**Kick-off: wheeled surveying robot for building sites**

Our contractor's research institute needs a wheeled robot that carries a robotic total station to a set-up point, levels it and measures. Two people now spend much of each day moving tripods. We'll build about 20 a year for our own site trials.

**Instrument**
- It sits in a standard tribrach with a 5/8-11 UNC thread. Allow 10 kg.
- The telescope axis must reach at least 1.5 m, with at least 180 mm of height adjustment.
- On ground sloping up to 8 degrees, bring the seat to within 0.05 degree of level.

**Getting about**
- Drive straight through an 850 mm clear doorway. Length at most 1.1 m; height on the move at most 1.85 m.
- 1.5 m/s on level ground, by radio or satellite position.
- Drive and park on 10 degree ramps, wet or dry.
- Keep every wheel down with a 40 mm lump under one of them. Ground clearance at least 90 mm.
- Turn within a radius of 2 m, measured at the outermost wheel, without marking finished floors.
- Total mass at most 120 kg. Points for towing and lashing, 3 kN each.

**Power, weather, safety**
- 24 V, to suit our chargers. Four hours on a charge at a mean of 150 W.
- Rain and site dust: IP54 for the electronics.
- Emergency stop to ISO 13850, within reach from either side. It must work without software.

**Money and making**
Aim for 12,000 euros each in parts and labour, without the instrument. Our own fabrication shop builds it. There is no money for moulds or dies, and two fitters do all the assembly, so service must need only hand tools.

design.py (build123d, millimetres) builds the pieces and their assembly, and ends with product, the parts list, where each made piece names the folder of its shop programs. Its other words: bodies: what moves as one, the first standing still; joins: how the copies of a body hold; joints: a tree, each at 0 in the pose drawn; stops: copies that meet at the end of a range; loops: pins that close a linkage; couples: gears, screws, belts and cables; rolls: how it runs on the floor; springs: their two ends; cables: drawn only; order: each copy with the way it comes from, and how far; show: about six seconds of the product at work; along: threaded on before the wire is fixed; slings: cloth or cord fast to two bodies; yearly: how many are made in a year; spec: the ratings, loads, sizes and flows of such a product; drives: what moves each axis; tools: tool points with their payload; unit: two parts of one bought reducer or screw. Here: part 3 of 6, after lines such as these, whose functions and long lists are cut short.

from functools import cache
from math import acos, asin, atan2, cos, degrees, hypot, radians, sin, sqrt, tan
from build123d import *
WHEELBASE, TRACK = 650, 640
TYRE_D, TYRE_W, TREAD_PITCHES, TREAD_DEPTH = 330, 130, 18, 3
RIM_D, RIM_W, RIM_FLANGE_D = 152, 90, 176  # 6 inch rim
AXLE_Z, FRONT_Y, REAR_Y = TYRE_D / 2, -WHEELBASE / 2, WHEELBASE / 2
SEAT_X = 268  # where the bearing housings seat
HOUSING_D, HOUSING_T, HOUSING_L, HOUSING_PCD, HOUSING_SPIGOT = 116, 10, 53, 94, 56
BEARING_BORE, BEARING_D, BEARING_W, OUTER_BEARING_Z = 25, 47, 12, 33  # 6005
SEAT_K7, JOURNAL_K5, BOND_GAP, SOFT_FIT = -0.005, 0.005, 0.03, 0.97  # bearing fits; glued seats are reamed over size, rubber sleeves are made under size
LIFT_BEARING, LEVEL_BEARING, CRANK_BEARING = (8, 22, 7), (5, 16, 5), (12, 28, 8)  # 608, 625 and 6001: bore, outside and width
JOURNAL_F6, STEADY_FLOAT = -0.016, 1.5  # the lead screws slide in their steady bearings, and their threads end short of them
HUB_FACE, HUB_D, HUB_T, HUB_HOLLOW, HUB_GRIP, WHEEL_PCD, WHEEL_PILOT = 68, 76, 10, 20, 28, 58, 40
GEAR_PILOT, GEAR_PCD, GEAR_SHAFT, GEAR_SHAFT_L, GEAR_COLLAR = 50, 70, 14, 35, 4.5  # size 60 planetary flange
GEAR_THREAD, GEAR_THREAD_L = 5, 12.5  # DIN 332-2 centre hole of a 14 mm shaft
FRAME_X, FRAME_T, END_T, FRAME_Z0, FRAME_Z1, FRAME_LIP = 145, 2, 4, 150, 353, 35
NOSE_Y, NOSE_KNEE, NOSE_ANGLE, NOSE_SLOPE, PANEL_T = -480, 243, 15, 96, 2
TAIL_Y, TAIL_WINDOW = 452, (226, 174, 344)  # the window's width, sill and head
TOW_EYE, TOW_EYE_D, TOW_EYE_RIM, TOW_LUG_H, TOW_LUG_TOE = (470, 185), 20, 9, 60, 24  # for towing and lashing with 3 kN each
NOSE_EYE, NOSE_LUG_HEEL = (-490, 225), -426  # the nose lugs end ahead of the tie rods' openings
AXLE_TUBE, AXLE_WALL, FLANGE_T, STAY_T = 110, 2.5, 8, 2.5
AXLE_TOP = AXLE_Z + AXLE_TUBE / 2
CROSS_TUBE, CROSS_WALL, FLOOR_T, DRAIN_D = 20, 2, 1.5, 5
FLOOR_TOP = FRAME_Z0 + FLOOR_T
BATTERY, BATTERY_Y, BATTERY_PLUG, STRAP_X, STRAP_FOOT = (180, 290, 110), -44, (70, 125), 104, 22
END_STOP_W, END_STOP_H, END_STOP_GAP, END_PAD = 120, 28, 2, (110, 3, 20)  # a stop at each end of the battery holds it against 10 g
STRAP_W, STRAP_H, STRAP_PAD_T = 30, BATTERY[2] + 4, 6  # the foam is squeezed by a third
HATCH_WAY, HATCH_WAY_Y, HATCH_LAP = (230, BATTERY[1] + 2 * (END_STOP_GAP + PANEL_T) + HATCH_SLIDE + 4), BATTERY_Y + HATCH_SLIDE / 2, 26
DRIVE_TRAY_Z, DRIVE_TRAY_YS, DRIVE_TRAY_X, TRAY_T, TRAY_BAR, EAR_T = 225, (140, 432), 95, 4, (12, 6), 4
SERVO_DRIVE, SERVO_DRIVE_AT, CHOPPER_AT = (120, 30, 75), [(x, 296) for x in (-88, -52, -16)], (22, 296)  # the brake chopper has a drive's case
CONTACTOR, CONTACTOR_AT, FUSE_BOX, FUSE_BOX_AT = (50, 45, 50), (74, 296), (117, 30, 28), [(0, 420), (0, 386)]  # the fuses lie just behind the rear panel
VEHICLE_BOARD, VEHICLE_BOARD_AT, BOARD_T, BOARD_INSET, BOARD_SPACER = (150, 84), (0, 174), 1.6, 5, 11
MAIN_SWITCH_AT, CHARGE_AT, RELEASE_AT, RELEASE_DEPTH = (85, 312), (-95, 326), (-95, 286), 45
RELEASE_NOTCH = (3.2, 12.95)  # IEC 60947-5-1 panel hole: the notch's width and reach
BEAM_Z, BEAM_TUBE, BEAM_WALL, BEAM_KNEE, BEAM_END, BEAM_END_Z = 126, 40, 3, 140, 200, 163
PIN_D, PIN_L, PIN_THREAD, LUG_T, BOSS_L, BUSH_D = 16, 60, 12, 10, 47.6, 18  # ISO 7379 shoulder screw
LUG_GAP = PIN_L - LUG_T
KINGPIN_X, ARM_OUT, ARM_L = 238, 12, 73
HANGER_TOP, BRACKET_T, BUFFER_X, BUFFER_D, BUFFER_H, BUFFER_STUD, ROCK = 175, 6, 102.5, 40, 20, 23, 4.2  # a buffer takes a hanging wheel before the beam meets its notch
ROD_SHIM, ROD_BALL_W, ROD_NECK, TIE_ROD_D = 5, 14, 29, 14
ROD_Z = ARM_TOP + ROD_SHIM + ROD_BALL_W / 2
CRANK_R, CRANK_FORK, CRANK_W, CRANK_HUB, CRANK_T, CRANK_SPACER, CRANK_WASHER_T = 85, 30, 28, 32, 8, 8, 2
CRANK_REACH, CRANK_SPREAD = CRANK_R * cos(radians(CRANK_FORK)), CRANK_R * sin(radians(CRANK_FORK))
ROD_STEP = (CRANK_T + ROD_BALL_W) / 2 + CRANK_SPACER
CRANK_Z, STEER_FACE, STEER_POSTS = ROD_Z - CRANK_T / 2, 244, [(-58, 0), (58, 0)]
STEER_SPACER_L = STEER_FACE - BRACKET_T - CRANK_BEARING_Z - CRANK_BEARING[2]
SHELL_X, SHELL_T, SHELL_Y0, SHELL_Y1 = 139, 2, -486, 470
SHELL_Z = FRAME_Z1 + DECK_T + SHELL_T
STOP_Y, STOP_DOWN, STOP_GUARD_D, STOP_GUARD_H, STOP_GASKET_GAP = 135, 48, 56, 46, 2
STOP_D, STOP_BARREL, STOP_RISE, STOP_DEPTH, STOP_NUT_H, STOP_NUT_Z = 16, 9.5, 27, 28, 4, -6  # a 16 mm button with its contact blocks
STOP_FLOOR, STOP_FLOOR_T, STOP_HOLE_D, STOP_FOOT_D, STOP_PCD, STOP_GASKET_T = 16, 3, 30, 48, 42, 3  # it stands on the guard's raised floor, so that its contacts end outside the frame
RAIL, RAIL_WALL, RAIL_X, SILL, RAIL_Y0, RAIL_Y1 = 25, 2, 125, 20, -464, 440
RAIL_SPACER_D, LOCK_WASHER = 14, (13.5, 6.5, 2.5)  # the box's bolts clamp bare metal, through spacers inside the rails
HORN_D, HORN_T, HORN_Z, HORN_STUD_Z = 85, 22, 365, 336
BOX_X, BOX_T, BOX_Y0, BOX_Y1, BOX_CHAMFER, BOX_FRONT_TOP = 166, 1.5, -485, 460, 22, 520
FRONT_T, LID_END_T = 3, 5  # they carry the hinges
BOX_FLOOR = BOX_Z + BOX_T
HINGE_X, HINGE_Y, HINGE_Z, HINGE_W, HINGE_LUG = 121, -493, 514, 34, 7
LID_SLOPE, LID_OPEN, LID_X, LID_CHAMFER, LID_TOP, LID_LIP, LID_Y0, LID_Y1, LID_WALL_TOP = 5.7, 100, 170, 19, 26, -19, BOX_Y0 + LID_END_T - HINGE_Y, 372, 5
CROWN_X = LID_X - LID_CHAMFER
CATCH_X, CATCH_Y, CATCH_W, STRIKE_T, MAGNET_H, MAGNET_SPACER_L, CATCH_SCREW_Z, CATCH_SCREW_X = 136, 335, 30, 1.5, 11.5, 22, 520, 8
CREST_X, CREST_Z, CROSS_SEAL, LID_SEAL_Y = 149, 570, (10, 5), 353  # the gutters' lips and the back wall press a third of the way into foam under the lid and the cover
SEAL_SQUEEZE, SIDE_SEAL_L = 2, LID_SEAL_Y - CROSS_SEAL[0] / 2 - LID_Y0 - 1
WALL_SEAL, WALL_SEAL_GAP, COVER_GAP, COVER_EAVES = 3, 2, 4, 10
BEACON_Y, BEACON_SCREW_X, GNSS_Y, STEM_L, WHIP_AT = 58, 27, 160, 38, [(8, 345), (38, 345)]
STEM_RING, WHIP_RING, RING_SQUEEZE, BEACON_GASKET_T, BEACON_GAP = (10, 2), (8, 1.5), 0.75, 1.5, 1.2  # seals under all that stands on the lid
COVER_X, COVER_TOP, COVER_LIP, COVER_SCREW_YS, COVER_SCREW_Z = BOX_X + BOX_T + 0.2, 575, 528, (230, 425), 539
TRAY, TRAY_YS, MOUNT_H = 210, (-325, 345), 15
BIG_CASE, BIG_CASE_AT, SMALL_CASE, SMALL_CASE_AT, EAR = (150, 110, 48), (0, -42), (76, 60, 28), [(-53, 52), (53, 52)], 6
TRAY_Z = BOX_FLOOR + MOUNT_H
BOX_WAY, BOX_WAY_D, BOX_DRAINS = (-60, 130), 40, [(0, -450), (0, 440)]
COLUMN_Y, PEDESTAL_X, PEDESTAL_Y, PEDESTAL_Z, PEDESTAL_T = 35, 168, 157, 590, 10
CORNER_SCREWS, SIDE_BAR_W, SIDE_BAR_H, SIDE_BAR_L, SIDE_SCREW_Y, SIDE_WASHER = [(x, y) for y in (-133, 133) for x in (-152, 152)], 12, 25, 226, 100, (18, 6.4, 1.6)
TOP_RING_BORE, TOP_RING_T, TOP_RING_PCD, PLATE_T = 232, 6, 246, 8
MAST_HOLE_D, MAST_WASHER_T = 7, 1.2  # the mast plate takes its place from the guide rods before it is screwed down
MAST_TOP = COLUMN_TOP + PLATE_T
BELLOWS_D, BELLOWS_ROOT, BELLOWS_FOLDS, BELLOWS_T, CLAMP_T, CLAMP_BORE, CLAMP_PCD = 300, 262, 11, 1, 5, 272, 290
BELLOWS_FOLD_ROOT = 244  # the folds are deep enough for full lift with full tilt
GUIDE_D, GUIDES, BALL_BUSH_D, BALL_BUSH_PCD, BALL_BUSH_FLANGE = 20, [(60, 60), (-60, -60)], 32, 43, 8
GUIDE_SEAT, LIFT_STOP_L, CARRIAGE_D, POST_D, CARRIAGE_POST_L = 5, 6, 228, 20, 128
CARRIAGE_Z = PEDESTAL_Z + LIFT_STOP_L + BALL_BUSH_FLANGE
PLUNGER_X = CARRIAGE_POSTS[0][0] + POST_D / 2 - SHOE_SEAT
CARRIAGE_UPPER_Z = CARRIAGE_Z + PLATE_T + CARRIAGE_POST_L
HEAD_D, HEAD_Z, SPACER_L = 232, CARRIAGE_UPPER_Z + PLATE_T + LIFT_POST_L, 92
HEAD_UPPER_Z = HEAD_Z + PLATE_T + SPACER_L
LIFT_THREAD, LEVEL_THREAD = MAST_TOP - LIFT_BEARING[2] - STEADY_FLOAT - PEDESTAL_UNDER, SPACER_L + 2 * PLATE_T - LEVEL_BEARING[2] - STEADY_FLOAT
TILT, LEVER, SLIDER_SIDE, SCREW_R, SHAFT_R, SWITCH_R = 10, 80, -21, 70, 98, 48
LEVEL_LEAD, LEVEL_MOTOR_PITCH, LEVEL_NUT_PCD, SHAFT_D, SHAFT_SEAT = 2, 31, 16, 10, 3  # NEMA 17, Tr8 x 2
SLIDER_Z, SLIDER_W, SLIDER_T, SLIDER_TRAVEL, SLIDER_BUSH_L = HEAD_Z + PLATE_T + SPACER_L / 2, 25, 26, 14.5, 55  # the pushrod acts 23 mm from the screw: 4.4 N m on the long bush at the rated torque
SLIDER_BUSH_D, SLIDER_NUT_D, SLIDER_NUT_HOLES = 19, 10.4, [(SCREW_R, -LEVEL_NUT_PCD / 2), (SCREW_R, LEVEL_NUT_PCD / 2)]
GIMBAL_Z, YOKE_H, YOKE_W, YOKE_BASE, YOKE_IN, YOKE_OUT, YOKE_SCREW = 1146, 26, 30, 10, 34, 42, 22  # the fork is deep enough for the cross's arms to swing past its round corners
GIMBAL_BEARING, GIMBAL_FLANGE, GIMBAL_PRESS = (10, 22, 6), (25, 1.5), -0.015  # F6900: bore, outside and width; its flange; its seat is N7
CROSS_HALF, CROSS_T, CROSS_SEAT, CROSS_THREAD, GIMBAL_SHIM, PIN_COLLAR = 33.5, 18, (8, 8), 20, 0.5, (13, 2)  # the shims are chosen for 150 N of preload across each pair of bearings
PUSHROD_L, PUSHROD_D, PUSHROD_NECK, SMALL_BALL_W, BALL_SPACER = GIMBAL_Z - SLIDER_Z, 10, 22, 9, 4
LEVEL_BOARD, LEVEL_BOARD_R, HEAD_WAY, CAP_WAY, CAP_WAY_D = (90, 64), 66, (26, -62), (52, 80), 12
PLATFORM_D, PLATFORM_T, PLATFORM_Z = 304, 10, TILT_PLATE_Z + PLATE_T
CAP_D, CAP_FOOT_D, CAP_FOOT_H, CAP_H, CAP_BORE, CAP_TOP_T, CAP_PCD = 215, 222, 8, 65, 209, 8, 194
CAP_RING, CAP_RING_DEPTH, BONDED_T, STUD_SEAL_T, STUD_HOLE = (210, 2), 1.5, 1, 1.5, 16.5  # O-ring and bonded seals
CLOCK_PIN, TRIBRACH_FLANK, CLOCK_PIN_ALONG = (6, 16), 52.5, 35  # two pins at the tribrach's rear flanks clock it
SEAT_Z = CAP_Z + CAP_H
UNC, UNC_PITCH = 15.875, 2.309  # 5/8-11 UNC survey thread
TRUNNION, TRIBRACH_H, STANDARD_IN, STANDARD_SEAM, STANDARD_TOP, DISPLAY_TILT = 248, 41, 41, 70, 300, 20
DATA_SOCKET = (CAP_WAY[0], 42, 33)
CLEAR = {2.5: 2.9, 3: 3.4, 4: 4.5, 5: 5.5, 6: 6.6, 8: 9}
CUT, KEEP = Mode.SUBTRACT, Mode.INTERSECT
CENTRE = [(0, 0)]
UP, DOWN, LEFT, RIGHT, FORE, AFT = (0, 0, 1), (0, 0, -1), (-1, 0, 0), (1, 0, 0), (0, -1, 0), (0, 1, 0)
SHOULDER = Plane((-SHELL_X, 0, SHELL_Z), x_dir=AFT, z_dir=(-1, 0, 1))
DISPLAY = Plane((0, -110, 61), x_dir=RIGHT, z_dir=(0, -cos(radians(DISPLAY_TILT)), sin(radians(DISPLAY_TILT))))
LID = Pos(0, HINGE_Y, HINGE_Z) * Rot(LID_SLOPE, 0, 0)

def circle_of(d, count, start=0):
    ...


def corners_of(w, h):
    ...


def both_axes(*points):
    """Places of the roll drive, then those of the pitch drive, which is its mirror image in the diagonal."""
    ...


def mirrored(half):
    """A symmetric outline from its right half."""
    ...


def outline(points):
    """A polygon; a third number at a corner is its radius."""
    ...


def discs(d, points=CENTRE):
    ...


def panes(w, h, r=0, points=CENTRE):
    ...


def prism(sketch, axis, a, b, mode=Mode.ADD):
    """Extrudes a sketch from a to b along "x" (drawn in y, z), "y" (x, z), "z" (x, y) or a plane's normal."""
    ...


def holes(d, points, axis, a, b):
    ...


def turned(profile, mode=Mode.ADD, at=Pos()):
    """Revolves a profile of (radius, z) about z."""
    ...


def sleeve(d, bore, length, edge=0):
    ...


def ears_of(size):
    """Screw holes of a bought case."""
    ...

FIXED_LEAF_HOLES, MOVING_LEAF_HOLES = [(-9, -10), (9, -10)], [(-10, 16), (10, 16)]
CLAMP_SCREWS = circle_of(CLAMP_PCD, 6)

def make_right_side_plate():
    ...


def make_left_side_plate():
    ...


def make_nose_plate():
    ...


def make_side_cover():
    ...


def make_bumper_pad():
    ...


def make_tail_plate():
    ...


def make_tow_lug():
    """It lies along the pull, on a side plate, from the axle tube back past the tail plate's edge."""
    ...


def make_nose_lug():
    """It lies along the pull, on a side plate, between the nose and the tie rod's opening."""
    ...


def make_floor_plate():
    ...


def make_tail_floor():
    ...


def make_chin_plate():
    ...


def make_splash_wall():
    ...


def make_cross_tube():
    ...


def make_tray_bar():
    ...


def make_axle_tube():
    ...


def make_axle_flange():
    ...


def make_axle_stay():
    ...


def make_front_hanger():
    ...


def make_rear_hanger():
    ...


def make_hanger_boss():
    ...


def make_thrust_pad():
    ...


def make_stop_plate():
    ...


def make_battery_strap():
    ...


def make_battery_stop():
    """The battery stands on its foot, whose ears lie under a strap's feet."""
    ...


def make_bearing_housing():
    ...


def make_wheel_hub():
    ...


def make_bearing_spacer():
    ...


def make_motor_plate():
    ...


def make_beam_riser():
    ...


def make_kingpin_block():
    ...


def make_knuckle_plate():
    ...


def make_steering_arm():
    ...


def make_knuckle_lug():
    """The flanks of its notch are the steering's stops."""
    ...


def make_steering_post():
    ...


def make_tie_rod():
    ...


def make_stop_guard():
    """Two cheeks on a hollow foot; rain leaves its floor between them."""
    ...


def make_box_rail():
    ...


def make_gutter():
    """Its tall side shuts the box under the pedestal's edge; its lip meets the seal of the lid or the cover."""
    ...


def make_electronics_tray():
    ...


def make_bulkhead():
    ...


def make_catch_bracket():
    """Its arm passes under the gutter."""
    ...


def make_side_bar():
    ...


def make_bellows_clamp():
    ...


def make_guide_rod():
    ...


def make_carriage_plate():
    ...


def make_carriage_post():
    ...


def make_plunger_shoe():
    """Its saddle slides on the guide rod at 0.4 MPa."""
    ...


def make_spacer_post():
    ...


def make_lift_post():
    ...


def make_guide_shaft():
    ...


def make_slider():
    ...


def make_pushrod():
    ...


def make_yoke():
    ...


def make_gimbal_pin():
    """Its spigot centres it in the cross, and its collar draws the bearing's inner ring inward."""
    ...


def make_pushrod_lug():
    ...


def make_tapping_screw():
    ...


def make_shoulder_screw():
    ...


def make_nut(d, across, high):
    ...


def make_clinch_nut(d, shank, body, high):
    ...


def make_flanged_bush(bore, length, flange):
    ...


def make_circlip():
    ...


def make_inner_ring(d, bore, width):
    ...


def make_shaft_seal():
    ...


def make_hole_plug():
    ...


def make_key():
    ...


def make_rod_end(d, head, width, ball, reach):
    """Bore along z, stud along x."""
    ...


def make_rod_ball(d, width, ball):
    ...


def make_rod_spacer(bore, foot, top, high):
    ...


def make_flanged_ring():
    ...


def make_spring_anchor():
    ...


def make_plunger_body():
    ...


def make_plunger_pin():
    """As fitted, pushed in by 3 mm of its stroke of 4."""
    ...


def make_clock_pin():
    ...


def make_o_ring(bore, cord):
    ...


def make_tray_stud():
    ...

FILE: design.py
def make_cable_tie():
    """Round a post and two cables."""
    with BuildSketch() as bundle:
        Circle(POST_D / 2)
        add(outline([(3.5, -9.3), (15.4, -5.2, 2.5), (15.4, 5.2, 2.5), (3.5, 9.3)]))
    with BuildPart() as part:
        prism(offset(bundle.sketch, 1, mode=Mode.PRIVATE), "z", 0, 4.8)
        prism(panes(5, 6, 1, [(-POST_D / 2 - 2.5, 0)]), "z", 0, 4.8)
        prism(bundle.sketch, "z", 0, 4.8, CUT)
    return part.part


def make_rod_boot():
    ribs = [p for z in range(0, 24, 6) for p in ((10, z), (13, z + 2), (13, z + 4))]
    with BuildPart() as part:
        turned([(SOFT_FIT * TIE_ROD_D / 2, 0), *ribs, (10, 24), (SOFT_FIT * TIE_ROD_D / 2, 24)])
    return part.part


def make_buffer_stud():
    with BuildPart() as part:
        turned([(0, BUFFER_STUD), (4, BUFFER_STUD), (4, 0), (BUFFER_D / 2, 0), (BUFFER_D / 2, -2), (0, -2)])
    return part.part


def make_buffer_rubber():
    with BuildPart() as part:
        prism(discs(BUFFER_D), "z", -BUFFER_H, -2)
    return part.part


def make_ball_bush():
    screws = circle_of(BALL_BUSH_PCD, 4)
    with BuildPart() as part:
        turned([(GUIDE_D / 2 + 0.01, BALL_BUSH_FLANGE), (27, BALL_BUSH_FLANGE), (27, 0), (BALL_BUSH_D / 2, 0), (BALL_BUSH_D / 2, -33.4), (BALL_BUSH_D / 2 - 0.6, -34), (GUIDE_D / 2 + 0.01, -34)])
        holes(5.5, screws, "z", 0, BALL_BUSH_FLANGE)
        holes(9, screws, "z", BALL_BUSH_FLANGE - 5.1, BALL_BUSH_FLANGE)
    return part.part


# ---------------------------------------------------------------- Bought: wheels, motors and bellows

def tyre_section(inset, bead):
    crown, wide = TYRE_D / 2 - inset, TYRE_W / 2 - inset
    half = [(crown - 2.5, 0.36 * wide), (crown - 10, 0.68 * wide), (crown - 23, 0.9 * wide), (122, wide), (103, wide - 5), (RIM_FLANGE_D / 2 + 1, bead)]
    with BuildSketch() as sketch:
        with BuildLine():
            Spline(*[(r, -z) for r, z in reversed(half)], (crown, 0), *half)
            Polyline(half[-1], (RIM_D / 2, bead), (RIM_D / 2, -bead), (half[-1][0], -bead))
        make_face()
    return (Plane.XZ.location * sketch.sketch).faces()


@cache
def tread_pitch(side):
    """A sweeping groove across the crown with its apex a little to one side, and a short one on each shoulder."""
    with BuildSketch() as sketch:
        for path in ([(-13, -68), (-15, -48), (-9, -31), (8, -12 + 3 * side), (14, 3 * side), (8, 12 + 3 * side), (-9, 31), (-15, 48), (-13, 68)], [(-42, 68), (-44, 52), (-39, 36)], [(-42, -68), (-44, -52), (-39, -36)]):
            with BuildLine() as line:
                Spline(*[(y - 1.7, z) for y, z in path])
                Spline(*[(y + 1.7, z) for y, z in path])
                for y, z in (path[0], path[-1]):
                    Line((y - 1.7, z), (y + 1.7, z))
            make_face(line.edges())
    return sketch.sketch


def make_tyre():
    with BuildPart() as part:
        revolve(tyre_section(0, RIM_W / 2), Axis.Z)
        grooves = [(Rot(0, 0, 360 * k / TREAD_PITCHES) * Plane.YZ.offset(126).location * tread_pitch((-1) ** k)).faces() for k in range(TREAD_PITCHES)]
        add([Solid.extrude(face, Vector(50, 0, 0).rotate(Axis.Z, 360 * k / TREAD_PITCHES)) for k, faces in enumerate(grooves) for face in faces], mode=CUT)
        revolve(tyre_section(TREAD_DEPTH, RIM_W / 2 - TREAD_DEPTH), Axis.Z)
        revolve(tyre_section(9, RIM_W / 2 - 9), Axis.Z, mode=CUT)
        turned([(TYRE_D / 2 - 1, -0.6), (TYRE_D, -0.6), (TYRE_D, 0.6), (TYRE_D / 2 - 1, 0.6)], CUT)  # centre line
    return part.part


DISC_Z = SEAT_X + HUB_FACE - TRACK / 2


def make_rim():
    bed, lip, half = RIM_D / 2, RIM_FLANGE_D / 2, RIM_W / 2
    with BuildPart() as part:
        turned([(bed, -half), (lip, -half), (lip, -half - 2.5), (bed - 2.5, -half - 2.5, 4), (bed - 2.5, DISC_Z), (WHEEL_PILOT / 2, DISC_Z), (WHEEL_PILOT / 2, DISC_Z + 4), (bed - 2.5, DISC_Z + 4, 6),
                (bed - 2.5, half + 2.5, 4), (lip, half + 2.5), (lip, half), (bed, half)])
        holes(CLEAR[8], circle_of(WHEEL_PCD, 4, 45), "z", DISC_Z, DISC_Z + 4)
        holes(18, circle_of(106, 8), "z", DISC_Z, DISC_Z + 4)
        prism(discs(8, [(0, 34)]), "x", bed - 22, bed - 1)  # valve
    return part.part


def gear_head(length):
    """Size 60 output flange with its pilot and tapped holes."""
    with BuildPart() as part:
        prism(panes(60, 60, 5), "z", -20, 0)
        prism(discs(59), "z", -length, -20)
        prism(discs(GEAR_PILOT - 0.04), "z", 0, 3)
        holes(20.1, CENTRE, "z", -30, 3)
        holes(5, circle_of(GEAR_PCD, 4, 45), "z", -12, 0)
    return part.part


def make_drive_motor():
    with BuildPart() as part:
        add(gear_head(62))
        prism(panes(60, 60, 5), "z", -76, -62)
        prism(panes(60, 60, 12), "z", -186, -76)  # motor and brake
        prism(panes(56, 56, 12), "z", -212, -186)  # encoder
        prism(discs(16, [(-14, 0), (14, 0)]), "z", -220, -212)  # glands of the moulded leads
    return part.part


STEER_GLANDS = (78, 104)


def make_steering_motor():
    with BuildPart() as part:
        add(gear_head(30))
        prism(panes(60, 60, 5), "z", -88, -30)  # bevel stage
        prism(panes(60, 60, 12, [(0, -58)]), "x", -120, -30)
        prism(discs(16, [(-y, -58) for y in STEER_GLANDS]), "y", -38, -30)  # glands of the moulded leads
    return part.part


def make_gear_shaft():
    with BuildPart() as part:
        turned([(0, -29.9), (10, -29.9), (10, GEAR_COLLAR), (GEAR_SHAFT / 2 - 0.01, GEAR_COLLAR), (GEAR_SHAFT / 2 - 0.01, GEAR_SHAFT_L - 0.5), (GEAR_SHAFT / 2 - 0.5, GEAR_SHAFT_L), (0, GEAR_SHAFT_L)])
        add(make_key(), mode=CUT)
        holes(GEAR_THREAD, CENTRE, "z", GEAR_SHAFT_L - GEAR_THREAD_L, GEAR_SHAFT_L)
    return part.part


def make_stepper(side, length, pitch, thread, pilot, screw):
    with BuildPart() as part:
        prism(panes(side, side), "z", -length, 0)
        chamfer(part.edges().filter_by(Axis.Z), 3.5)
        prism(discs(pilot), "z", 0, 2)
        prism(panes(16, 8, 0, [(0, 6 - length)]), "y", -side / 2 - 5, -side / 2)  # socket
        holes(screw + 0.1, CENTRE, "z", -25, 2)
        holes(thread, corners_of(pitch, pitch), "z", -1.6 * thread, 0)
    return part.part


def make_lead_screw(d, threaded, bearing):
    with BuildPart() as part:
        prism(discs(d), "z", -24.9, threaded)
        prism(discs(bearing[0] + JOURNAL_F6), "z", threaded, threaded + STEADY_FLOAT + bearing[2])
        chamfer(part.edges().group_by(Axis.Z)[-1], 0.6)
    return part.part


def make_lead_nut(d, flange, thick, barrel, length, thread, screws):
    with BuildPart() as part:
        turned([(d / 2 + 0.05, -thick), (flange / 2, -thick), (flange / 2, 0), (barrel / 2, 0), (barrel / 2, length), (d / 2 + 0.05, length)])
        holes(thread, screws, "z", -thick, 0)
    return part.part


def make_bellows():
    """Eleven sewn folds between two flat cuffs; they are evenly spaced as made."""
    high, crest, root, t = PLATFORM_Z - MAST_TOP, BELLOWS_D / 2, BELLOWS_ROOT / 2, BELLOWS_T
    first = t + CLAMP_T + 1
    step = (high - 2 * first) / (2 * BELLOWS_FOLDS)
    folds = [(crest if k % 2 else BELLOWS_FOLD_ROOT / 2 + 2 if 0 < k < 2 * BELLOWS_FOLDS else root + 2, first + k * step) for k in range(2 * BELLOWS_FOLDS + 1)]
    with BuildPart() as part:
        turned([(crest, 0), (crest, t), (root + 2, t), *folds, (root + 2, high - t), (crest, high - t), (crest, high), (root, high), *[(r - 2, z) for r, z in reversed(folds)], (root, 0)])
        holes(CLEAR[4], CLAMP_SCREWS, "z", 0, t)
        holes(CLEAR[4], CLAMP_SCREWS, "z", high - t, high)
    return part.part


# ---------------------------------------------------------------- Bought: electrics and fittings

def make_battery():
    with BuildPart() as part:
        prism(panes(BATTERY[0], BATTERY[2], 6, [(0, BATTERY[2] / 2)]), "y", -BATTERY[1] / 2, BATTERY[1] / 2)
        prism(panes(30, 18, 3, [BATTERY_PLUG]), "z", BATTERY[2], BATTERY[2] + 3)  # keyed socket
    return part.part


def make_strap_pad():
    with BuildPart() as part:
        prism(panes(BATTERY[0] - 20, STRAP_W - 5), "z", 0, STRAP_PAD_T)
    return part.part


def make_end_pad():
    with BuildPart() as part:
        Box(*END_PAD, align=(Align.CENTER, Align.MAX, Align.MAX))
    return part.part


def sockets_of(size, count):
    return [((k - (count - 1) / 2) * size[0] / count, 0) for k in range(count)]


def make_case(size, sockets, fins=0):
    """An electronic unit with screw ears at both ends and a row of sockets on top."""
    with BuildPart() as part:
        prism(panes(size[0], size[1], 3), "z", 0, size[2])
        prism(panes(size[0] + 4 * EAR, size[1] - 8, 3), "z", 0, EAR_T)
        holes(CLEAR[4], ears_of(size), "z", 0, EAR_T)
        if fins:
            prism(panes(size[0] + 1, 4, 0, [(0, side * (16 + 8 * k)) for side in (-1, 1) for k in range(fins)]), "z", size[2] - 10, size[2], CUT)
        prism(discs(12, sockets_of(size, sockets)), "z", size[2], size[2] + 6)
    return part.part


def make_tray_mount():
    with BuildPart() as part:
        prism(discs(15), "z", 0, MOUNT_H)
        holes(4, CENTRE, "z", 0, 6)
        holes(4, CENTRE, "z", MOUNT_H - 6, MOUNT_H)
    return part.part


def make_panel_unit(thread, depth, bezel, high):
    """A threaded barrel behind the panel and a bezel before it."""
    with BuildPart() as part:
        turned([(0, -depth), (thread / 2, -depth), (thread / 2, 0), (bezel / 2, 0), (bezel / 2, high - 1), (bezel / 2 - 1, high), (0.33 * bezel, high), (0.33 * bezel, high - 0.6), (0, high - 0.6)])
    return part.part


def make_camera_lens():
    with BuildPart() as part:
        turned([(0, 3.4), (6.5, 3.4), (6.5, 7), (5, 8), (0, 8.5)])
    return part.part


def make_main_switch():
    with BuildPart() as part:
        add(make_panel_unit(22, 32, 40, 6))
        prism(panes(10, 38, 4), "z", 5, 24)
    return part.part


def make_release_switch():
    wide, reach = (size - 0.25 for size in RELEASE_NOTCH)
    with BuildPart() as part:
        add(make_panel_unit(22, 16, 30, 9))
        prism(panes(wide, reach, 0, [(0, -reach / 2)]), "z", -1.6, 0)  # its lug keeps it from turning
        prism(panes(2, 8), "z", 2, 9, CUT)  # keyhole
        prism(panes(4, 22), "z", -16, -14, CUT)  # it keys the contacts' coupling
    return part.part


def make_release_contacts():
    with BuildPart() as part:
        prism(panes(30, 34), "z", -20, -12)
        holes(22.1, CENTRE, "z", -16, -12)
        prism(panes(4, 24), "z", -16, -14)
        prism(panes(9.8, 40, 0, mirrored([(10, 0)])), "z", -RELEASE_DEPTH, -20)
    return part.part


def make_stop_button():
    with BuildPart() as part:
        turned([(0, -STOP_BARREL), (STOP_D / 2, -STOP_BARREL), (STOP_D / 2, 0), (10, 0), (10, 5, 1.2), (6.6, 5), (6.6, 0), (0, 0)])
    return part.part


def make_stop_head():
    with BuildPart() as part:
        turned([(0, 4.2), (6.58, 4.2), (6.58, STOP_RISE - 14), (15, STOP_RISE - 14, 1.5), (15, STOP_RISE, 7), (0, STOP_RISE)])
    return part.part


def make_stop_nut():
    with BuildPart() as part:
        add(Pos(0, 0, STOP_NUT_Z) * sleeve(20, STOP_D, STOP_NUT_H))
        holes(2, circle_of(20, 12), "z", STOP_NUT_Z, 0)
    return part.part


def make_stop_contacts():
    with BuildPart() as part:
        prism(panes(20, 20, 2), "z", -STOP_BARREL - 6, -STOP_BARREL)
        prism(panes(8.5, 17.8, 0, mirrored([(4.4, 0)])), "z", -STOP_DEPTH, -STOP_BARREL - 6)
        prism(panes(2.8, 0.5, 0, corners_of(8.8, 13.3)), "z", -STOP_DEPTH - 6, -STOP_DEPTH)  # solder tabs
    return part.part


def make_stop_boot():
    """It snaps into the shell, covers the contacts and grips their cable."""
    hole, lip, bore = STOP_HOLE_D / 2, STOP_HOLE_D / 2 + 2, STOP_HOLE_D / 2 - 1.4
    with BuildPart() as part:
        turned([(bore, 2), (hole, 2), (lip, 1), (lip, 0), (hole, 0), (hole, -SHELL_T), (lip, -SHELL_T), (lip, -SHELL_T - 2), (hole, -SHELL_T - 2), (hole, -14), (3.5, -28), (2, -28), (2, -27.5), (bore, -13.5)])
    return part.part


def make_horn():
    with BuildPart() as part:
        turned([(0, 8), (HORN_D / 2, 8, 2), (HORN_D / 2, 8 + HORN_T, 3), (0, 8 + HORN_T)])
        prism(discs(18, [(0, HORN_STUD_Z - HORN_Z)]), "z", 0, 8)
        holes(6, [(0, HORN_STUD_Z - HORN_Z)], "z", 0, 14)
    return part.part


LEAF_BACK, LEAF_FACE, STOP_NOSE = BOX_Y0 - HINGE_Y, 5.2, 11


def make_fixed_leaf():
    inner = HINGE_W / 2 - HINGE_LUG
    with BuildPart() as part:
        prism(outline([(-5, -5, 4.9), (LEAF_BACK, -5), (LEAF_BACK, 5), (-5, 5, 4.9)]), "x", -HINGE_W / 2, HINGE_W / 2)
        prism(panes(2 * LEAF_FACE, 12), "x", -inner, inner, CUT)
        prism(outline(mirrored([(inner + 4, -15, 3), (inner + 4, -4)])), "y", LEAF_FACE, LEAF_BACK)
        prism(panes(7, 18), "y", LEAF_FACE, LEAF_BACK, CUT)
        prism(discs(4), "x", -inner, inner)
        holes(CLEAR[4], FIXED_LEAF_HOLES, "y", LEAF_FACE, LEAF_BACK)
    return part.part


def make_moving_leaf():
    inner = HINGE_W / 2 - HINGE_LUG - 0.1
    nose = -degrees(acos(LEAF_BACK / STOP_NOSE)) - LID_OPEN - LID_SLOPE  # it meets the box when the lid is open
    with BuildPart() as part:
        prism(outline([(1, 8), (LEAF_BACK, 8), (LEAF_BACK, LID_TOP - 2), (1, LID_TOP - 2, 5)]), "x", -HINGE_W / 2, HINGE_W / 2)
        prism(discs(10), "x", -inner, inner)
        prism(outline([(0, 0), (4, 0), (4, 9), (1, 9)]), "x", -inner, inner)
        prism(outline([(0, 0), circle_of(2 * STOP_NOSE, 1, nose)[0], circle_of(2 * STOP_NOSE - 2, 1, nose - 30)[0]]), "x", -3, 3)
        holes(4.05, CENTRE, "x", -inner, inner)
        holes(4, MOVING_LEAF_HOLES, "y", 2.5, LEAF_BACK)
    return part.part


def make_lid_seal():
    wall, free = BOX_X - BOX_T / 2, CROWN_X + LID_TOP - BOX_T * sqrt(2) + SEAL_SQUEEZE
    with BuildPart() as part:
        prism(outline([(x, free - wall - x) for x in (2.5, -3.5)] + [(-3.5, -2), (-BOX_T / 2, -2), (-BOX_T / 2, LID_WALL_TOP), (BOX_T / 2, LID_WALL_TOP), (BOX_T / 2, -2), (2.5, -2)]), "y", 0, SIDE_SEAL_L)
    return part.part


def make_front_seal():
    with BuildPart() as part:
        prism(panes(2 * (BOX_X - BOX_T), FRONT_T), "z", 0, 4)
    return part.part


def make_wall_seal(length):
    with BuildPart() as part:
        prism(panes(WALL_SEAL, length), "z", -WALL_SEAL, 0)
    return part.part


def make_cross_seal(hood_x):
    """Stuck by its whole back across the inside of the lid or the rear cover, and mitred against their lips."""
    (wide, thick), end, knee = CROSS_SEAL, hood_x - BOX_T, CROWN_X - BOX_T * tan(radians(22.5))
    with BuildPart() as part:
        prism(outline(mirrored([(knee - thick * tan(radians(22.5)), -thick), (end, knee - end - thick * sqrt(2)), (end, knee - end, BOX_T), (knee, 0, BOX_T)])), "y", -wide / 2, wide / 2)
    return part.part


def make_pot_magnet():
    with BuildPart() as part:
        turned([(1.5, 0), (3, 0), (3, 7), (8, 7), (8, MAGNET_H), (0, MAGNET_H), (0, 7), (1.5, 7)])
    return part.part


def make_magnet_strike():
    with BuildPart() as part:
        prism(discs(20), "z", 0, STRIKE_T)
    return part.part


def make_beacon_base():
    with BuildPart() as part:
        turned([(0, 0), (42, 0), (42, 9), (37, 9), (37, 12), (8, 12), (8, 30, 6), (0, 30)])
        holes(4, [(-BEACON_SCREW_X, 0), (BEACON_SCREW_X, 0)], "z", 0, 9)
    return part.part


def make_beacon_gasket():
    with BuildPart() as part:
        add(sleeve(82, 12, BEACON_GASKET_T))
        holes(CLEAR[4], mirrored([(BEACON_SCREW_X, 0)]), "z", 0, BEACON_GASKET_T)
    return part.part


def make_beacon_lens():
    with BuildPart() as part:
        turned([(37, 9), (41.5, 9), (41.5, 20), (39, 21), (37.5, 43, 5), (0, 49), (0, 47), (35.5, 41.5, 3), (37, 20)])
        holes(3, circle_of(84, 30), "z", 11, 21)  # grip flutes
    return part.part


GNSS_PLUG = (-32, 20)


def make_gnss_base():
    with BuildPart() as part:
        turned([(UNC / 2, 0), (20, 0), (24, 12), (32, 17), (80, 36), (86, 41), (86, 45), (0, 45), (0, 18), (UNC / 2, 18)])
        turned([(0, -8), (6, -8), (6, 8), (9, 8), (12, 26), (0, 26)], at=Pos(*GNSS_PLUG))  # TNC socket
    return part.part


def make_gnss_dome():
    with BuildPart() as part:
        turned([(0, 45), (84, 45), (83, 50, 4), (50, 62, 150), (0, 66)])
    return part.part


def make_whip_antenna():
    groove, deep = WHIP_RING[0] / 2 + WHIP_RING[1], RING_SQUEEZE * WHIP_RING[1]
    with BuildPart() as part:
        turned([(0, -10), (3.175, -10), (3.175, deep), (groove, deep), (groove, 0), (7, 0), (7, 105), (3.6, 150), (3.2, 205, 2.5), (0, 205)])
    return part.part


def make_grommet(hole, bore, panel):
    with BuildPart() as part:
        turned([(bore / 2, -panel - 2), (hole / 2, -panel - 2), (hole / 2 + 1.5, -panel - 1), (hole / 2 + 1.5, -panel), (hole / 2, -panel), (hole / 2, 0), (hole / 2 + 2, 0), (hole / 2 + 2, 2), (bore / 2, 2)])
    return part.part

def make_box_grommet():
    """One sleeve with lips on the box's floor and on the shell, so that no water passes between them."""
    with BuildPart() as part:
        add(make_grommet(BOX_WAY_D, 32, BOX_T))
        add(Pos(0, 0, SHELL_Z - BOX_FLOOR) * make_grommet(BOX_WAY_D, 32, SHELL_T))
        add(Pos(0, 0, SHELL_Z - BOX_FLOOR) * sleeve(BOX_WAY_D - 2, 32, BOX_FLOOR - SHELL_Z))
    return part.part


def make_cable_bush():
    with BuildPart() as part:
        turned([(2.6, 3), (7, 3), (8, 0), (CAP_WAY_D / 2 + 0.6, 0), (CAP_WAY_D / 2 + 0.6, 2 - CAP_TOP_T), (CAP_WAY_D / 2 - 0.5, -CAP_TOP_T), (2.6, -CAP_TOP_T)])
    return part.part


SWITCH_L = 45


def make_proximity_switch():
    with BuildPart() as part:
        prism(discs(8), "z", -SWITCH_L, 0)
    return part.part


# ---------------------------------------------------------------- Bought: total station, its origin on the seat

FOOT_SCREWS, BASE_STUDS = circle_of(116, 3, -30), circle_of(72, 3, 30)


def make_tribrach_plate():
    with BuildPart() as part:
        prism(outline([(*p, 24) for p in circle_of(4 * TRIBRACH_FLANK, 3, -30)]), "z", 0, 9)
        prism(discs(112), "z", 0, 9)
        prism(discs(34), "z", 9, 14)
        prism(discs(38, FOOT_SCREWS), "z", 11, 22)  # foot screws
        prism(discs(14, FOOT_SCREWS), "z", 9, 25)
        prism(panes(44, 14, 5, [(0, -50)]), "z", 9, 23)  # locking knob
        holes(UNC, CENTRE, "z", 0, 14)
    return part.part


def make_tribrach():
    with BuildPart() as part:
        prism(outline([(*p, 16) for p in circle_of(184, 3, -30)]), "z", 25, TRIBRACH_H - 2)
        prism(discs(100), "z", 23, 25)
        prism(discs(108), "z", 25, TRIBRACH_H - 2)
        holes(12, BASE_STUDS, "z", 27, TRIBRACH_H)  # the knob's lock grips the studs in these
    return part.part


def make_station_base():
    x, y, z = DATA_SOCKET
    with BuildPart() as part:
        prism(discs(108), "z", TRIBRACH_H - 2, TRIBRACH_H + 2)
        prism(discs(12, BASE_STUDS), "z", 28, TRIBRACH_H)
        prism(discs(50), "z", TRIBRACH_H, TRIBRACH_H + 40)  # azimuth spindle
        prism(panes(16, 24, 0, [(x, y - 12)]), "z", TRIBRACH_H - 2, TRIBRACH_H + 2)
        prism(panes(14, 14, 2, [(x, z + 1)]), "y", y - 10, y)  # data socket
    return part.part


@cache
def standards():
    """The alidade with both side covers."""
    with BuildPart() as part:
        prism(outline(mirrored([(92, TRIBRACH_H + 2.1), (108, 62, 20), (111, 160, 400), (105, 245, 300), (93, STANDARD_TOP)])), "y", -60, 60)
        prism(outline(mirrored([(58, 0), (58, 132), (45, 150), (45, 270), (36, STANDARD_TOP)])), "x", -120, 120, KEEP)
        prism(outline(mirrored([(96, -62), (113, -38), (113, 38), (96, 62)])), "z", 0, STANDARD_TOP, KEEP)
        prism(discs(103, [(0, TRUNNION)]), "x", -90, 90)
        prism(panes(2 * STANDARD_IN, 400, 8, [(0, 334)]), "y", -60, 60, CUT)
    return part.part


def make_alidade():
    with BuildPart() as part:
        add(standards())
        prism(panes(2 * STANDARD_SEAM, 200), "z", 0, STANDARD_TOP, KEEP)
        holes(50.1, CENTRE, "z", 0, TRIBRACH_H + 40.1)
        holes(24.1, [(0, TRUNNION)], "x", -65, 65)
        turned([(0, 130), (9, 130), (9, 156, 2), (6, 156), (6, 155), (0, 155)], at=Pos(0, -48))  # circular level
    return part.part


def make_station_side_cover():
    with BuildPart() as part:
        add(standards())
        split(bisect_by=Plane.YZ.offset(STANDARD_SEAM + 1.2))
        prism(panes(70, 240, 4, [(0, 172)]), "x", STANDARD_SEAM, STANDARD_SEAM + 2)
        holes(6, [(103, 182)], "y", 41, 60)  # the cover's screw is sunk here
    return part.part


def make_station_knob():
    with BuildPart() as part:
        prism(discs(34, [(0, 185)]), "x", -124, -104)
        chamfer(part.edges().group_by(Axis.X)[0], 2)
        add(standards(), mode=CUT)
    return part.part


def make_station_handle():
    with BuildPart() as part:
        prism(outline(mirrored([(93, STANDARD_TOP), (75, 393, 22)])), "y", -30, 30)
        prism(outline(mirrored([(STANDARD_IN, STANDARD_TOP), (57, 322, 6), (52, 382, 4)])), "y", -30, 30, CUT)
        prism(outline(mirrored([(30, STANDARD_TOP), (19, 332), (15, 393, 6)])), "x", -100, 100, KEEP)
        fillet([e for e in part.edges() if e.center().Z > STANDARD_TOP + 1 and abs(e.center().Y) > 10 and abs(e.tangent_at().X) < 0.5 and abs(e.center().X) > 80], 4)
        holes(13, [(-68, 316), (68, 316)], "y", -30, 30)
    return part.part


def make_station_grip():
    with BuildPart() as part:
        prism(outline(mirrored([(9, 369, 5), (13, 382)])), "x", -48, 48)
    return part.part


def make_handle_lock():
    with BuildPart() as part:
        prism(discs(13, [(0, 316)]), "y", -29, 29)
        fillet(part.edges().filter_by(GeomType.CIRCLE), 2)
    return part.part


SCREEN, KEYPAD, BEZEL_SCREWS = (-33, 52, 120, 58), (70, 45, 66, 74), [(-35, 86), (35, 86), (-102, 5), (-28, 4), (42, 4)]


def make_station_display():
    top = DISPLAY.from_local_coords((0, 90, 0))
    with BuildPart() as part:
        prism(outline([(-58, 49), (-104, 49), (DISPLAY.origin.Y, DISPLAY.origin.Z), (top.Y, top.Z, 3), (-58, top.Z - 6)]), "x", -110, 110)
        prism(panes(220, 130, 8, [(0, -60)]), "z", 40, 155, KEEP)
        for x, y, w, h in (SCREEN, KEYPAD):
            prism(panes(w, h, 2, [(x, y)]), DISPLAY, -2, 0, CUT)
        prism(panes(14, 5, 2, [(x, 11) for x in range(-77, 24, 20)]), DISPLAY, 0, 1.2)  # function keys
        prism(discs(3.5, BEZEL_SCREWS), DISPLAY, -1, 0, CUT)
        turned([(0, 43), (6, 43, 2), (6, 49), (0, 49)], at=Pos(94, -92))  # the stylus's head
    return part.part


def make_station_screen():
    x, y, w, h = SCREEN
    with BuildPart() as part:
        prism(panes(w, h, 2, [(x, y)]), DISPLAY, -2, -0.6)
    return part.part


def make_station_keypad():
    x, y, w, h = KEYPAD
    with BuildPart() as part:
        prism(panes(w, h, 2, [(x, y)]), DISPLAY, -2, 0)
        prism(panes(9.5, 6, 2, [(x + 12.5 * i, y + 30 - 9.5 * j) for i in range(-2, 3) for j in range(7) if j < 4 or abs(i) == 2]), DISPLAY, 0, 1.5)
        prism(discs(29, [(x, y - 19)]), DISPLAY, 0, 1.5)
        prism(discs(11, [(x, y - 19)]), DISPLAY, 1.5, 2.5)
    return part.part


SEARCH_WINDOW = (46, 22, 2, [(0, -48)])


def make_telescope():
    wide = STANDARD_IN - 2
    with BuildPart() as part:
        prism(outline([(-62, -36), (-62, 37), (-47, 42), (-42, 80, 5), (42, 80, 5), (47, 42), (62, 37), (62, -36), (46, -42), (40, -82, 5), (-30, -82), (-46, -74), (-46, -36)]), "x", -wide, wide)
        prism(outline(mirrored([(wide, -90), (wide, 42), (wide - 4, 90)])), "y", -70, 70, KEEP)
        prism(outline([(-60, -36), (-60, -66), (-38, -80), (-38, -36)]), "x", -29, 29)  # prism search sensor
        prism(panes(*SEARCH_WINDOW), "y", -60, -58, CUT)
        prism(discs(34), "x", -STANDARD_IN + 0.1, STANDARD_IN - 0.1)
        prism(discs(24), "x", -64.9, 64.9)  # trunnions
    return part.part


def make_objective():
    with BuildPart() as part:
        turned([(0, 0), (31, 0), (31, 15), (29.5, 17), (26.5, 17), (26.5, 15), (24, 15), (24, 12), (21.5, 12), (21.5, 8.5), (12, 11, 30), (0, 12)])
    return part.part


def make_eyepiece():
    with BuildPart() as part:
        turned([(0, 0), (27, 0), (27, 12, 2), (14, 14), (14, 28, 2), (5, 28), (5, 26), (0, 26)])
    return part.part


def make_search_window():
    with BuildPart() as part:
        prism(panes(*SEARCH_WINDOW), "y", -59.5, -58)
    return part.part


# ---------------------------------------------------------------- Places

def facing(point, way):
    """At a point, with z along way."""
    return Plane(point, x_dir=AFT if way[0] else RIGHT, z_dir=way).location


def on_top(points, z, base=Pos()):
    return [base * Pos(x, y, z) for x, y in points]


def beneath(points, z, base=Pos()):
    return [base * Pos(x, y, z) * Rot(180, 0, 0) for x, y in points]


def spot(place, *point):
    return [round(v, 3) for v in (place * Pos(*point)).position]


def along(a, b, bore):
    """At a, with x toward b and z as near to bore as may be."""
    way = (Vector(b) - Vector(a)).normalized()
    return Plane(a, x_dir=way, z_dir=Vector(bore) - way * way.dot(Vector(bore))).location


SIDES = (-1, 1)  # left and right as one faces the robot's front
X_TO_Z = Rot(0, 90, 0)
COLUMN = Pos(0, COLUMN_Y)
HUBS = [facing((side * SEAT_X, y, AXLE_Z), (side, 0, 0)) for y in (FRONT_Y, REAR_Y) for side in SIDES]
WHEELS = [(side * TRACK / 2, y, AXLE_Z) for y in (FRONT_Y, REAR_Y) for side in SIDES]
DRIVES = [hub * Pos(0, 0, -HOUSING_T) for hub in HUBS[2:]]
STEERING = facing((0, FRONT_Y, STEER_FACE), DOWN) * Rot(0, 0, 90)
KINGPINS = [Pos(side * KINGPIN_X, FRONT_Y, BEAM_END_Z) for side in SIDES]
PIVOT = facing((0, FRONT_Y, BEAM_Z), FORE)
PINS = [*KINGPINS, PIVOT]
CRANK_PINS = [(-side * CRANK_SPREAD, FRONT_Y - CRANK_REACH, ROD_Z - side * ROD_STEP) for side in SIDES]
ARM_PINS = [(side * (KINGPIN_X + ARM_OUT), FRONT_Y - ARM_L, ROD_Z) for side in SIDES]
TIE_ENDS = [along(a, b, UP) for pair in zip(CRANK_PINS, ARM_PINS) for a, b in (pair, pair[::-1])]
STOPS = [turn * SHOULDER.location * Pos(STOP_Y, STOP_DOWN) for turn in (Pos(), Pos(0, 2 * STOP_Y) * Rot(0, 0, 180))]
STOP_SEATS = [at * Pos(0, 0, STOP_FLOOR) for at in STOPS]
RELEASE = facing((RELEASE_AT[0], TAIL_Y + PANEL_T, RELEASE_AT[1]), AFT)
BATTERY_ENDS = [Pos(0, BATTERY_Y, FRAME_Z0) * Rot(0, 0, turn) for turn in (180, 0)]
TRAYS = [Pos(0, y, TRAY_Z) for y in TRAY_YS]
CASES = [tray * Pos(*at, TRAY_T) for tray in TRAYS for at in (BIG_CASE_AT, *SMALL_CASE_AT)]
DRIVE_TRAY_TOP = DRIVE_TRAY_Z + TRAY_T
SERVO_DRIVES = [Pos(x, y, DRIVE_TRAY_TOP) * Rot(0, 0, 90) for x, y in SERVO_DRIVE_AT]
CONTACTOR_PLACE, CHOPPER_PLACE = (Pos(*at, DRIVE_TRAY_TOP) * Rot(0, 0, 90) for at in (CONTACTOR_AT, CHOPPER_AT))
FUSE_BOXES = on_top(FUSE_BOX_AT, DRIVE_TRAY_TOP)
VEHICLE_BOARD_Z, LEVEL_BOARD_Z = DRIVE_TRAY_TOP + BOARD_SPACER, HEAD_UPPER_Z + PLATE_T + BOARD_SPACER
HALVES = [COLUMN, COLUMN * Rot(0, 0, 180)]
BALL_BUSHES = beneath(GUIDES, CARRIAGE_Z, COLUMN) + on_top(GUIDES, CARRIAGE_UPPER_Z + PLATE_T, COLUMN)
PLUNGERS = [at * facing((PLUNGER_X, GUIDES[0][1], CARRIAGE_Z + PLATE_T + CARRIAGE_POST_L / 2), RIGHT) for at in HALVES]
LEVEL_AXES = [COLUMN * Pos(0, SLIDER_SIDE), COLUMN * Pos(SLIDER_SIDE, 0) * Rot(0, 0, 90)]
PUSHROD_AT = [(x, y + COLUMN_Y) for x, y in both_axes((LEVER, 0))]
PUSHROD_PINS = [facing((*at, z), way) for at, way in zip(PUSHROD_AT, (AFT, RIGHT)) for z in (SLIDER_Z, GIMBAL_Z)]
PUSHROD_ENDS = [along((*at, a), (*at, b), way) for at, way in zip(PUSHROD_AT, (AFT, RIGHT)) for a, b in ((SLIDER_Z, GIMBAL_Z), (GIMBAL_Z, SLIDER_Z))]
GIMBAL_PINS = [facing((0, COLUMN_Y, GIMBAL_Z), way) for way in (FORE, AFT, LEFT, RIGHT)]
GNSS, BEACON_PLACE = LID * Pos(0, GNSS_Y, LID_TOP + STEM_L), LID * Pos(0, BEACON_Y, LID_TOP + BEACON_GAP)
STATION = COLUMN * Pos(0, 0, SEAT_Z)
TELESCOPE = STATION * Pos(0, 0, TRUNNION)
DISPLAYS = [STATION, STATION * Rot(0, 0, 180)]
SOCKETS = {"servo": 5, "chopper": 1, "contactor": 3, "fuses": 7, "computer": 9, "receiver": 2, "radio": 3, "converter": 2, "lift driver": 5, "inertial": 2}

if __name__ == "__main__":
    tray_bar, axle_flange, axle_stay, stop_plate, steering_post = make_tray_bar(), make_axle_flange(), make_axle_stay(), make_stop_plate(), make_steering_post()
    pad, strap, housing, hub, motor_plate = make_bumper_pad(), make_battery_strap(), make_bearing_housing(), make_wheel_hub(), make_motor_plate()
    riser, kingpin_block, knuckle_plate, arm, knuckle_lug, tie_rod = make_beam_riser(), make_kingpin_block(), make_knuckle_plate(), make_steering_arm(), make_knuckle_lug(), make_tie_rod()
    rail, tray, bulkhead, side_bar, clamp, guide_rod = make_box_rail(), make_electronics_tray(), make_bulkhead(), make_side_bar(), make_bellows_clamp(), make_guide_rod()
    carriage_plate, spacer_post, lift_post, guide_shaft, slider = make_carriage_plate(), make_spacer_post(), make_lift_post(), make_guide_shaft(), make_slider()
    pushrod, yoke, pushrod_lug, strap_pad = make_pushrod(), make_yoke(), make_pushrod_lug(), make_strap_pad()
    tyre, rim, circlip, seal, hole_plug, key, gear_shaft, drive_motor = make_tyre(), make_rim(), make_circlip(), make_shaft_seal(), make_hole_plug(), make_key(), make_gear_shaft(), make_drive_motor()
    outer_ring, inner_ring = sleeve(BEARING_D, 32.1, BEARING_W, 0.3), make_inner_ring(32, BEARING_BORE, BEARING_W)
    lift_outer_ring, lift_inner_ring = sleeve(LIFT_BEARING[1], 12.6, LIFT_BEARING[2], 0.3), make_inner_ring(12.5, *LIFT_BEARING[::2])
    level_outer_ring, level_inner_ring = sleeve(LEVEL_BEARING[1], 8.6, LEVEL_BEARING[2], 0.3), make_inner_ring(8.5, *LEVEL_BEARING[::2])
    pivot_pin, pivot_nut, pivot_bush = make_shoulder_screw(), make_nut(PIN_THREAD, 18, 6), make_flanged_bush(PIN_D, 17, 24)
    gimbal_pin, gimbal_outer_ring, gimbal_inner_ring, gimbal_shim = make_gimbal_pin(), make_flanged_ring(), make_inner_ring(13.8, *GIMBAL_BEARING[::2]), sleeve(14, CROSS_SEAT[0], GIMBAL_SHIM)
    thrust_pad, bearing_spacer, carriage_post, plunger_body, plunger_pin = make_thrust_pad(), make_bearing_spacer(), make_carriage_post(), make_plunger_body(), make_plunger_pin()
    crank_spacer, anchor, clock_pin, bonded_seal = make_rod_spacer(10, 20, 13, CRANK_SPACER), make_spring_anchor(), make_clock_pin(), sleeve(11, 6.7, BONDED_T)
    mast_washer, wall_seal, fuse_box = sleeve(15, 5.3, MAST_WASHER_T), make_wall_seal(2 * (PEDESTAL_Y - WALL_SEAL)), make_case(FUSE_BOX, SOCKETS["fuses"])
    tie_end, tie_ball, tie_nut, tie_shim, boot = make_rod_end(10, 28, 10.5, 19.05, 48), make_rod_ball(10, ROD_BALL_W, 19.05), make_nut(10, 16, 5), make_rod_spacer(10, 18, 13, ROD_SHIM), make_rod_boot()
    push_end, push_ball, push_nut, push_spacer = make_rod_end(6, 20, 6.75, 12.7, 36), make_rod_ball(6, SMALL_BALL_W, 12.7), make_nut(6, 10, 3.2), make_rod_spacer(6, 14, 9, BALL_SPACER)
    buffer_stud, buffer_rubber, ball_bush, slider_bush = make_buffer_stud(), make_buffer_rubber(), make_ball_bush(), sleeve(SLIDER_BUSH_D, SHAFT_D + 0.02, SLIDER_BUSH_L, 0.4)
    lift_stop, slider_stop = sleeve(32, SOFT_FIT * GUIDE_D, LIFT_STOP_L), sleeve(16, SOFT_FIT * SHAFT_D, (SPACER_L - SLIDER_BUSH_L) / 2 - SLIDER_TRAVEL)
    level_motor, level_screw = make_stepper(42.3, 40, LEVEL_MOTOR_PITCH, 3, 22, 8), make_lead_screw(8, LEVEL_THREAD, LEVEL_BEARING)
    level_nut = make_lead_nut(8, 22, 4, 10.2, 11, 3, circle_of(LEVEL_NUT_PCD, 2, 90))
    servo_drive, side_grommet, tray_mount, board_spacer = make_case(SERVO_DRIVE, SOCKETS["servo"]), make_grommet(20, 15, FRAME_T), make_tray_mount(), sleeve(6, 3.2, BOARD_SPACER)
    clinch_m6, clinch_m4 = make_clinch_nut(6, 8.7, 11, 4), make_clinch_nut(4, 5.4, 7.9, 2)
    tray_stud, rail_spacer, cable_tie, lock_washer, side_washer = make_tray_stud(), sleeve(RAIL_SPACER_D, 6.4, RAIL - RAIL_WALL), make_cable_tie(), sleeve(*LOCK_WASHER), sleeve(*SIDE_WASHER)
    stop_button, stop_head, stop_nut, stop_contacts, panel_nut = make_stop_button(), make_stop_head(), make_stop_nut(), make_stop_contacts(), make_nut(22, 27, 6)
    stop_guard, stop_gasket, stop_boot, tapping_screw = make_stop_guard(), sleeve(STOP_GUARD_D, STOP_FOOT_D + 0.4, STOP_GASKET_T), make_stop_boot(), make_tapping_screw()
    tow_lug, nose_lug, side_plate_cover, battery_stop, end_pad, steering_spacer = make_tow_lug(), make_nose_lug(), make_side_cover(), make_battery_stop(), make_end_pad(), sleeve(POST_D, 8.4, STEER_SPACER_L)
    gutter, gutter_seal, catch_bracket, magnet, magnet_spacer, strike = make_gutter(), make_wall_seal(2 * BOX_X), make_catch_bracket(), make_pot_magnet(), sleeve(8, 3.2, MAGNET_SPACER_L), make_magnet_strike()
    plunger_shoe, whip_ring, cover_seal = make_plunger_shoe(), make_o_ring(*WHIP_RING), make_cross_seal(COVER_X)
    sonar, sonar_nut, fixed_leaf, moving_leaf, lid_seal = make_panel_unit(18, 26, 25, 3), make_nut(18, 24, 4), make_fixed_leaf(), make_moving_leaf(), make_lid_seal()
    whip, whip_nut, switch, switch_nut = make_whip_antenna(), make_nut(6.35, 8, 2), make_proximity_switch(), make_nut(8, 13, 4)
    side_cover, handle_lock, display, screen, keypad = make_station_side_cover(), make_handle_lock(), make_station_display(), make_station_screen(), make_station_keypad()

    assembly = Compound(children=[
        Pos() * make_right_side_plate(),  # Right side plate-1
        Pos() * make_left_side_plate(),  # Left side plate-1
        Pos() * make_floor_plate(),  # Floor plate-1
        Pos() * make_tail_floor(),  # Tail floor-1
        Pos() * make_nose_plate(),  # Nose plate-1
        Pos() * make_tail_plate(),  # Tail plate-1
        *[facing((side * FRAME_X, *TOW_EYE), (side, 0, 0)) * tow_lug for side in SIDES],  # Tow lug
        *[facing((side * FRAME_X, *NOSE_EYE), (side, 0, 0)) * nose_lug for side in SIDES],  # Nose lug
        Pos() * make_chin_plate(),  # Chin plate-1
        Pos() * make_splash_wall(),  # Splash wall-1
        Pos(0, HATCH_WAY_Y + (HATCH_WAY[1] + CROSS_TUBE) / 2, FLOOR_TOP + CROSS_TUBE / 2) * make_cross_tube(),  # Cross tube-1
        *[Pos(0, y, DRIVE_TRAY_Z - TRAY_BAR[1] / 2) * tray_bar for y in DRIVE_TRAY_YS],  # Tray bar
        Pos(0, REAR_Y, AXLE_Z) * make_axle_tube(),  # Axle tube-1
        *[drive * Pos(0, 0, -FLANGE_T) * axle_flange for drive in DRIVES],  # Axle flange
        Pos(-FRAME_X, 0, AXLE_TOP + STAY_T) * Rot(0, 180, 0) * axle_stay,  # Axle stay-1
        Pos(FRAME_X, 0, AXLE_TOP) * axle_stay,  # Axle stay-2
        PIVOT * Pos(0, 0, LUG_GAP / 2) * make_front_hanger(),  # Front hanger-1
        PIVOT * Pos(0, 0, -LUG_GAP / 2 - BRACKET_T) * make_rear_hanger(),  # Rear hanger-1
        PIVOT * Pos(0, 0, -LUG_GAP / 2) * make_hanger_boss(),  # Hanger boss-1
        *[Pos(side * BUFFER_X, FRONT_Y, HANGER_TOP) * Rot(0, 0, 90 - 90 * side) * stop_plate for side in SIDES],  # Stop plate
